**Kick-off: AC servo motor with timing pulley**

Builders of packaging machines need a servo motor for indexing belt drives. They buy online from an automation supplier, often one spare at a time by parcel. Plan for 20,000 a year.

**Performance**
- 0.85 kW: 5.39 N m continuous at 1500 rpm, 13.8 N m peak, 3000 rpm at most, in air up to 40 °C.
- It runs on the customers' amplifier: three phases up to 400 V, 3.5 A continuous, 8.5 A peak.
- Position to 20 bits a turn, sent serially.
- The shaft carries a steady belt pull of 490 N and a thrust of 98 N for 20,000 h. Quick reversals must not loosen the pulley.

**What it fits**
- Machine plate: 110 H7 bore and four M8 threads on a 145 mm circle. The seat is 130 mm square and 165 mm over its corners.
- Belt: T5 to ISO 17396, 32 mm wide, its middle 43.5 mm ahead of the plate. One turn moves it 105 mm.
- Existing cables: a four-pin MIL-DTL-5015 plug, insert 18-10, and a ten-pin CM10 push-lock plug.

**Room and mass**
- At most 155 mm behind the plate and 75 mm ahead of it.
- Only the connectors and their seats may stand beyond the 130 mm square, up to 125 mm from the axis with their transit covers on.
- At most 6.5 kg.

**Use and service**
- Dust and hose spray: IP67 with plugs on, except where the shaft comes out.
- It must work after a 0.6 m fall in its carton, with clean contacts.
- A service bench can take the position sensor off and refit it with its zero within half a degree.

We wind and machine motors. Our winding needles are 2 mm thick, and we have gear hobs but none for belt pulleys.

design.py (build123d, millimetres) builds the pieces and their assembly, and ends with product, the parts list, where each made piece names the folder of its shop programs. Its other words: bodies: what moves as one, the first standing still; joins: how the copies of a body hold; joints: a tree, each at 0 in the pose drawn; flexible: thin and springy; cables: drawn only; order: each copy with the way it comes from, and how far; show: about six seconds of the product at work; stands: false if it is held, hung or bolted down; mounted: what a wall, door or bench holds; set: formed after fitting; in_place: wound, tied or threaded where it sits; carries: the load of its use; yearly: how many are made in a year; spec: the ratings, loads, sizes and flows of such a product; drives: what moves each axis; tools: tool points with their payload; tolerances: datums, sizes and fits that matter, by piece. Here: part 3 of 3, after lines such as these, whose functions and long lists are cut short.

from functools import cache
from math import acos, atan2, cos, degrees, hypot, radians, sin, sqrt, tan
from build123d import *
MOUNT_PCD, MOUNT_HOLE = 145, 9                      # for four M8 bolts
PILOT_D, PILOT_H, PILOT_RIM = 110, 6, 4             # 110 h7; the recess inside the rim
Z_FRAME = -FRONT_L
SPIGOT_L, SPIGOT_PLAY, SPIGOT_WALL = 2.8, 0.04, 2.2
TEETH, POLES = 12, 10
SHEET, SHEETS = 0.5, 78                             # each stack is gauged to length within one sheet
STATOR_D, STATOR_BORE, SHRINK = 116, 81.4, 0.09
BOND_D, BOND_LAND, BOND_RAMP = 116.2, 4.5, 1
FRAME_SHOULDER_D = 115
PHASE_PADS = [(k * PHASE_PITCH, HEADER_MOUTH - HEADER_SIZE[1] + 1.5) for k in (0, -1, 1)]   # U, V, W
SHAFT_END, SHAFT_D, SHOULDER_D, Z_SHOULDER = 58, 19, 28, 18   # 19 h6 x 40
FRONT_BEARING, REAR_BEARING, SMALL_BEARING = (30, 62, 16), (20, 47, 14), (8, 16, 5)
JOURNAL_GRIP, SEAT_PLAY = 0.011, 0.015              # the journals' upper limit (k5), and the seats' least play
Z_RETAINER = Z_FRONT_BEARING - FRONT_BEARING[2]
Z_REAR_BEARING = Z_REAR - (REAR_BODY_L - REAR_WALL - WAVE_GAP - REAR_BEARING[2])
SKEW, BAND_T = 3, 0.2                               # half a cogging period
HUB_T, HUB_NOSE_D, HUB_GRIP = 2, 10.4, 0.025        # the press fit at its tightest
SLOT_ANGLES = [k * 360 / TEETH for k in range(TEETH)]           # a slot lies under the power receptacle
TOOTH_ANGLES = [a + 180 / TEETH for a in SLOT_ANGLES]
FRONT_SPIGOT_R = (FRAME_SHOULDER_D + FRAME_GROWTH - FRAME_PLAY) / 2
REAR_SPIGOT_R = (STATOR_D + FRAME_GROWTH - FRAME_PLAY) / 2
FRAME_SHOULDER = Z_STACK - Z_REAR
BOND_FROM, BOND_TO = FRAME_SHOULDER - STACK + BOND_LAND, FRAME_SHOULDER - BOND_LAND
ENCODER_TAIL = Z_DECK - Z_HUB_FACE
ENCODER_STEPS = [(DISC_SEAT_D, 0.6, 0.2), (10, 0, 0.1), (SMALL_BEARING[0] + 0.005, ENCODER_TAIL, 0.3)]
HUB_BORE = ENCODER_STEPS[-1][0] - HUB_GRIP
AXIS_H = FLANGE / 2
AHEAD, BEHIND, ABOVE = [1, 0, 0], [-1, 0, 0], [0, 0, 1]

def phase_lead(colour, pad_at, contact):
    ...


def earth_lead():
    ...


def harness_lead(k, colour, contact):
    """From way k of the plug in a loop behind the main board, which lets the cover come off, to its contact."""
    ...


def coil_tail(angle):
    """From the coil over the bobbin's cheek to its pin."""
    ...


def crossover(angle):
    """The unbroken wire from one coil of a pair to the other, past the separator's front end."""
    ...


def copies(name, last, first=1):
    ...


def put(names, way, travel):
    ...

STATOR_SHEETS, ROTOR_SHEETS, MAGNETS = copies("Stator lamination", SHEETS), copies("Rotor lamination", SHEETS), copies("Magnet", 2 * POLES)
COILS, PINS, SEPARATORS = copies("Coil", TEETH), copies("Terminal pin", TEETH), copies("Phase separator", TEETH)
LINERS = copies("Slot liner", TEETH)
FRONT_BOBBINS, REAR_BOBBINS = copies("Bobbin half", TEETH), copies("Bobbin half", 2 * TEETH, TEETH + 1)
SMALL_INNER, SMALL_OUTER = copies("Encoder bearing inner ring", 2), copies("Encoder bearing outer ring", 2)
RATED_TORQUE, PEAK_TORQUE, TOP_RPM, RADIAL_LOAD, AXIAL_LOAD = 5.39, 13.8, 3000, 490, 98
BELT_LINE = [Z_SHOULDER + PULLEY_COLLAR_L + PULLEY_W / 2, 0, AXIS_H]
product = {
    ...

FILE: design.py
    # the fits that centre the rotor in the stator and hold the shaft square to the flange
    "tolerances": {
        "Frame": {"features": [*[{"at": [STATOR_D / 2, 0, z], "size": "JS7"} for z in (BOND_FROM - BOND_LAND / 2, BOND_TO + BOND_LAND / 2)],
                               {"at": [FRAME_SHOULDER_D / 2, 0, FRAME_SHOULDER + 1], "size": "JS7"}]},
        "Front bracket": {"features": [{"at": [FRONT_SPIGOT_R, 0, Z_FRAME - SPIGOT_L / 2], "size": "js7", "position": 0.02},
                                       {"at": [PILOT_D / 2, 0, PILOT_H / 2], "size": "h7"}]},
        "Rear bracket": {"features": [{"at": [REAR_SPIGOT_R, 0, -SPIGOT_L / 2], "size": "js7", "position": 0.02}]},
        "Stator lamination": {"features": [{"at": [(STATOR_D + SHRINK) / 2, 0, SHEET / 2], "size": [-0.055, 0.055]}]},
        # the fits that alone hold the pulley, the main bearings and the encoder's hub on their shafts
        "Shaft": {"features": [{"at": [SHAFT_D / 2, 0, (Z_SHOULDER + SHAFT_END) / 2], "size": "h6"},
                               {"at": [(FRONT_BEARING[0] + JOURNAL_GRIP) / 2, 0, Z_RETAINER + FRONT_BEARING[2] / 2], "size": "h5"},
                               {"at": [(REAR_BEARING[0] + JOURNAL_GRIP) / 2, 0, Z_REAR_BEARING - REAR_BEARING[2] / 2], "size": "h5"}]},
        "Encoder shaft": {"features": [{"at": [ENCODER_STEPS[-1][0] / 2, 0, ENCODER_TAIL / 2], "size": "h6"}]},
        "Coupling hub": {"features": [{"at": [HUB_BORE / 2, 0, -HUB_T], "size": "H6"}]},
    },
    "joints": [{"name": "shaft", "type": "hinge", "on": "housing", "moves": "rotor", "at": [0, 0, AXIS_H], "axis": AHEAD}],
    # With the magnets at their working temperature, 3.5 A carries the rated torque and 8.5 A the peak at the shaft, after seals and iron losses.
    "drives": [{"joint": "shaft", "by": [STATOR_SHEETS[SHEETS // 4], MAGNETS[0]], "rated": RATED_TORQUE, "peak": PEAK_TORQUE,
                "speed": TOP_RPM * 6, "brake": False}],
    "tools": [{"on": "Pulley-1", "at": BELT_LINE, "payload_kg": round(RADIAL_LOAD / 9.81)}],
    "carries": [{"on": ["Pulley-1"], "newtons": RADIAL_LOAD}],
    "stands": False,
    "mounted": ["Front bracket-1"],
    # Motor rail: the amplifier's inverter, 3 phases to 400 V, 3.5 A rated and 8.5 A peak; contacts A, B, C, three 0.75 mm2 leads,
    #   phase plug and header, connection board, twelve coils in star. Earth: contact D, green lead, ring terminal between two
    #   serrated washers, M4 screw on a faced, bare boss in the rear bracket.
    # Encoder rail: the amplifier's 5 V, 0.1 A; contacts 4 and 9, harness, main board, which makes 3.3 V for controller, memory,
    #   transceiver and detector board and drives the emitter. Serial data: contacts 1 and 2. Frame ground: contact 10, a board screw.
    #   The boards' parts are rated 125 C, against 95 C in rated duty, and the controller reports its temperature to the amplifier.
    # There is no brake and no fan; fuses, overload protection and torque-off are the amplifier's.
    "cables": [
        *[phase_lead(f"{colour} plastic", pad_at, contact) for colour, pad_at, contact in zip(("red", "white", "blue"), PHASE_PADS, "ABC")],
        earth_lead(),
        *[harness_lead(k, f"{colour} plastic", contact)
          for k, (colour, contact) in enumerate((("red", 3), ("blue", 0), ("white", 1), ("black", 8), ("green", 9)))],
        *[coil_tail(a) for a in TOOTH_ANGLES],
        *[crossover(-a) for a in SLOT_ANGLES[1::2]],
    ],
    "order": [
        {"group": "connection board", "steps": [{"put": ["Connection board-1"]}, put("Phase header-1", BEHIND, 5)]},
        # the separators go in from the rear, since the coils' crossovers lie at the front
        {"group": "stator", "steps": [
            {"put": STATOR_SHEETS[:1]}, *[put(sheet, BEHIND, 5) for sheet in STATOR_SHEETS[1:]],
            put(LINERS, BEHIND, 50), put(FRONT_BOBBINS, AHEAD, 10), put(REAR_BOBBINS, BEHIND, 10), put(PINS, BEHIND, 10),
            {"put": COILS, "in_place": "wound"}, put(SEPARATORS, BEHIND, 60), put("@connection board", BEHIND, 10),
            {"put": ["End tape-1"], "in_place": "wound"}]},
        {"group": "front end", "steps": [
            {"put": ["Front bracket-1"]}, put(["Front bearing inner ring-1", "Front bearing outer ring-1"], BEHIND, 25),
            put("Bearing retainer-1", BEHIND, 10), put(copies("Retainer screw", 3), BEHIND, 15)]},
        {"group": "pulley", "steps": [{"put": ["Pulley flange-1"]}, put("Pulley-1", BEHIND, 5)]},
        # With its rear bearing on, the shaft stands on its tail, on a 12 mm anvil between the lugs. A sleeve through the bracket's shaft hole
        # presses the front bearing on by its inner ring; the seal and the hot pulley follow, and the pulley is held to its shoulder as it cools.
        {"group": "rotor", "steps": [
            {"put": ["Shaft-1"]}, *[put(sheet, BEHIND, 80) for sheet in ROTOR_SHEETS], put("Balance ring-1", BEHIND, 40),
            *[put(m, [0, sin(a), cos(a)], 10) for k, m in enumerate(MAGNETS) for a in [radians(SKEW * (k // POLES) + k * 360 / POLES)]],
            {"put": ["Magnet band-1"], "in_place": "wound"}, put(["Rear bearing inner ring-1", "Rear bearing outer ring-1"], BEHIND, 25),
            put("@front end", AHEAD, 85), put("Shaft seal-1", AHEAD, 60), put("@pulley", AHEAD, 45)]},
        {"group": "rear end", "steps": [{"put": ["Rear bracket-1"]}, put("Wave spring-1", AHEAD, 40), put("Dowel-1", BEHIND, 10)]},
        {"group": "detector", "steps": [{"put": ["Detector board-1"]}, put("Board link-1", BEHIND, 5)]},
        {"group": "main board", "steps": [{"put": ["Main board-1"]}, put("Harness socket-1", BEHIND, 5),
                                          put(["Link socket-1", "Emitter-1"], AHEAD, 8)]},
        # the encoder's shaft stands on the anvil by its disc seat, and a sleeve presses each bearing on by its inner ring
        {"group": "spindle", "steps": [
            {"put": ["Encoder shaft-1"]}, put([SMALL_INNER[1], SMALL_OUTER[1]], AHEAD, 20), put(["Bearing spacer-1", "Preload washer-1"], AHEAD, 15),
            put([SMALL_INNER[0], SMALL_OUTER[0]], AHEAD, 15)]},

        # The spindle slides into the base, and the hub is pressed on against the same anvil, before the disc covers its seat.
        # With the shaft running in its bearings, the disc's track is centred within 2 microns under a microscope and bonded; the detector is
        # shifted onto the track before its screws are tightened. What error remains is measured against a master and stored in the memory.
        {"group": "encoder", "steps": [
            {"put": ["Encoder base-1"]}, put("@spindle", BEHIND, 20), put("Coupling hub-1", AHEAD, 10),
            put("@detector", BEHIND, 10), put("Code disc-1", BEHIND, 15), put(copies("Detector screw", 2), BEHIND, 20),
            put("Emitter holder-1", BEHIND, 20), put("@main board", BEHIND, 15), put(copies("Holder screw", 3), BEHIND, 25)]},
        {"group": "cover", "steps": [
            {"put": ["Encoder cover-1"]}, put("Signal gasket-1", ABOVE, 5), put("Signal receptacle-1", ABOVE, 10), put(copies("Signal screw", 4), ABOVE, 20)]},
        {"put": ["Frame-1"]},
        put("@stator", BEHIND, 60),
        put("Front O-ring-1", AHEAD, 15),
        put("@rotor", AHEAD, 95),
        put(copies("Lock washer", 4), AHEAD, 15),
        put(copies("Frame bolt", 4), AHEAD, 40),
        put("Rear O-ring-1", BEHIND, 40),
        put("@rear end", BEHIND, 45),
        put(copies("Lock washer", 8, 5), BEHIND, 30),
        put(copies("Frame bolt", 8, 5), BEHIND, 55),
        put("Power gasket-1", ABOVE, 5),
        put("Phase plug-1", ABOVE, 40),
        put("Earth washer-1", ABOVE, 25),
        put("Earth terminal-1", ABOVE, 25),
        put("Earth washer-2", ABOVE, 25),
        put("Earth screw-1", ABOVE, 35),
        put("Power receptacle-1", ABOVE, 15),
        put(copies("Power washer", 4), ABOVE, 25),
        put(copies("Power screw", 4), ABOVE, 35),
        put("Coupling disc-1", BEHIND, 10),
        put("Encoder O-ring-1", BEHIND, 5),
        # the dowel enters first; the output shaft is then turned until the encoder's lugs drop into their windows
        put("@encoder", BEHIND, 15),
        put(copies("Base screw", 2), BEHIND, 35),
        put("Harness plug-1", [0, 0, -1], 5),
        put("Encoder O-ring-2", BEHIND, 25),
        put("@cover", BEHIND, 30),
        put(copies("Cover washer", 4), BEHIND, 25),
        put(copies("Cover screw", 4), BEHIND, 45),
        put("Nameplate-1", ABOVE, 10),
        put("Nameplate film-1", ABOVE, 10),
        put("Power cap-1", ABOVE, 25),
        put("Signal cap-1", ABOVE, 15),
    ],
    "show": [{"move": {"shaft": 90}, "seconds": 0.8}, {"move": {"shaft": 180}, "seconds": 0.8},
             {"move": {"shaft": 1080}, "seconds": 2.4, "steady": True}, {"move": {"shaft": 0}, "seconds": 2}],
    "spec": {
        "grams": 5650,
        "volts": 400, "watts": 850, "ip": 67,       # but for the shaft's seal, and with plugs on the receptacles
        "mates": [["Front bracket-1", f"PCD {MOUNT_PCD}"]],
        "loads": [{"on": "Pulley-1", "newtons": RADIAL_LOAD, "way": [0, 0, -1], "at": BELT_LINE},
                  {"on": "Pulley-1", "newtons": AXIAL_LOAD, "way": BEHIND, "at": BELT_LINE},
                  {"joint": "shaft", "newton_metres": PEAK_TORQUE}],
    },
}
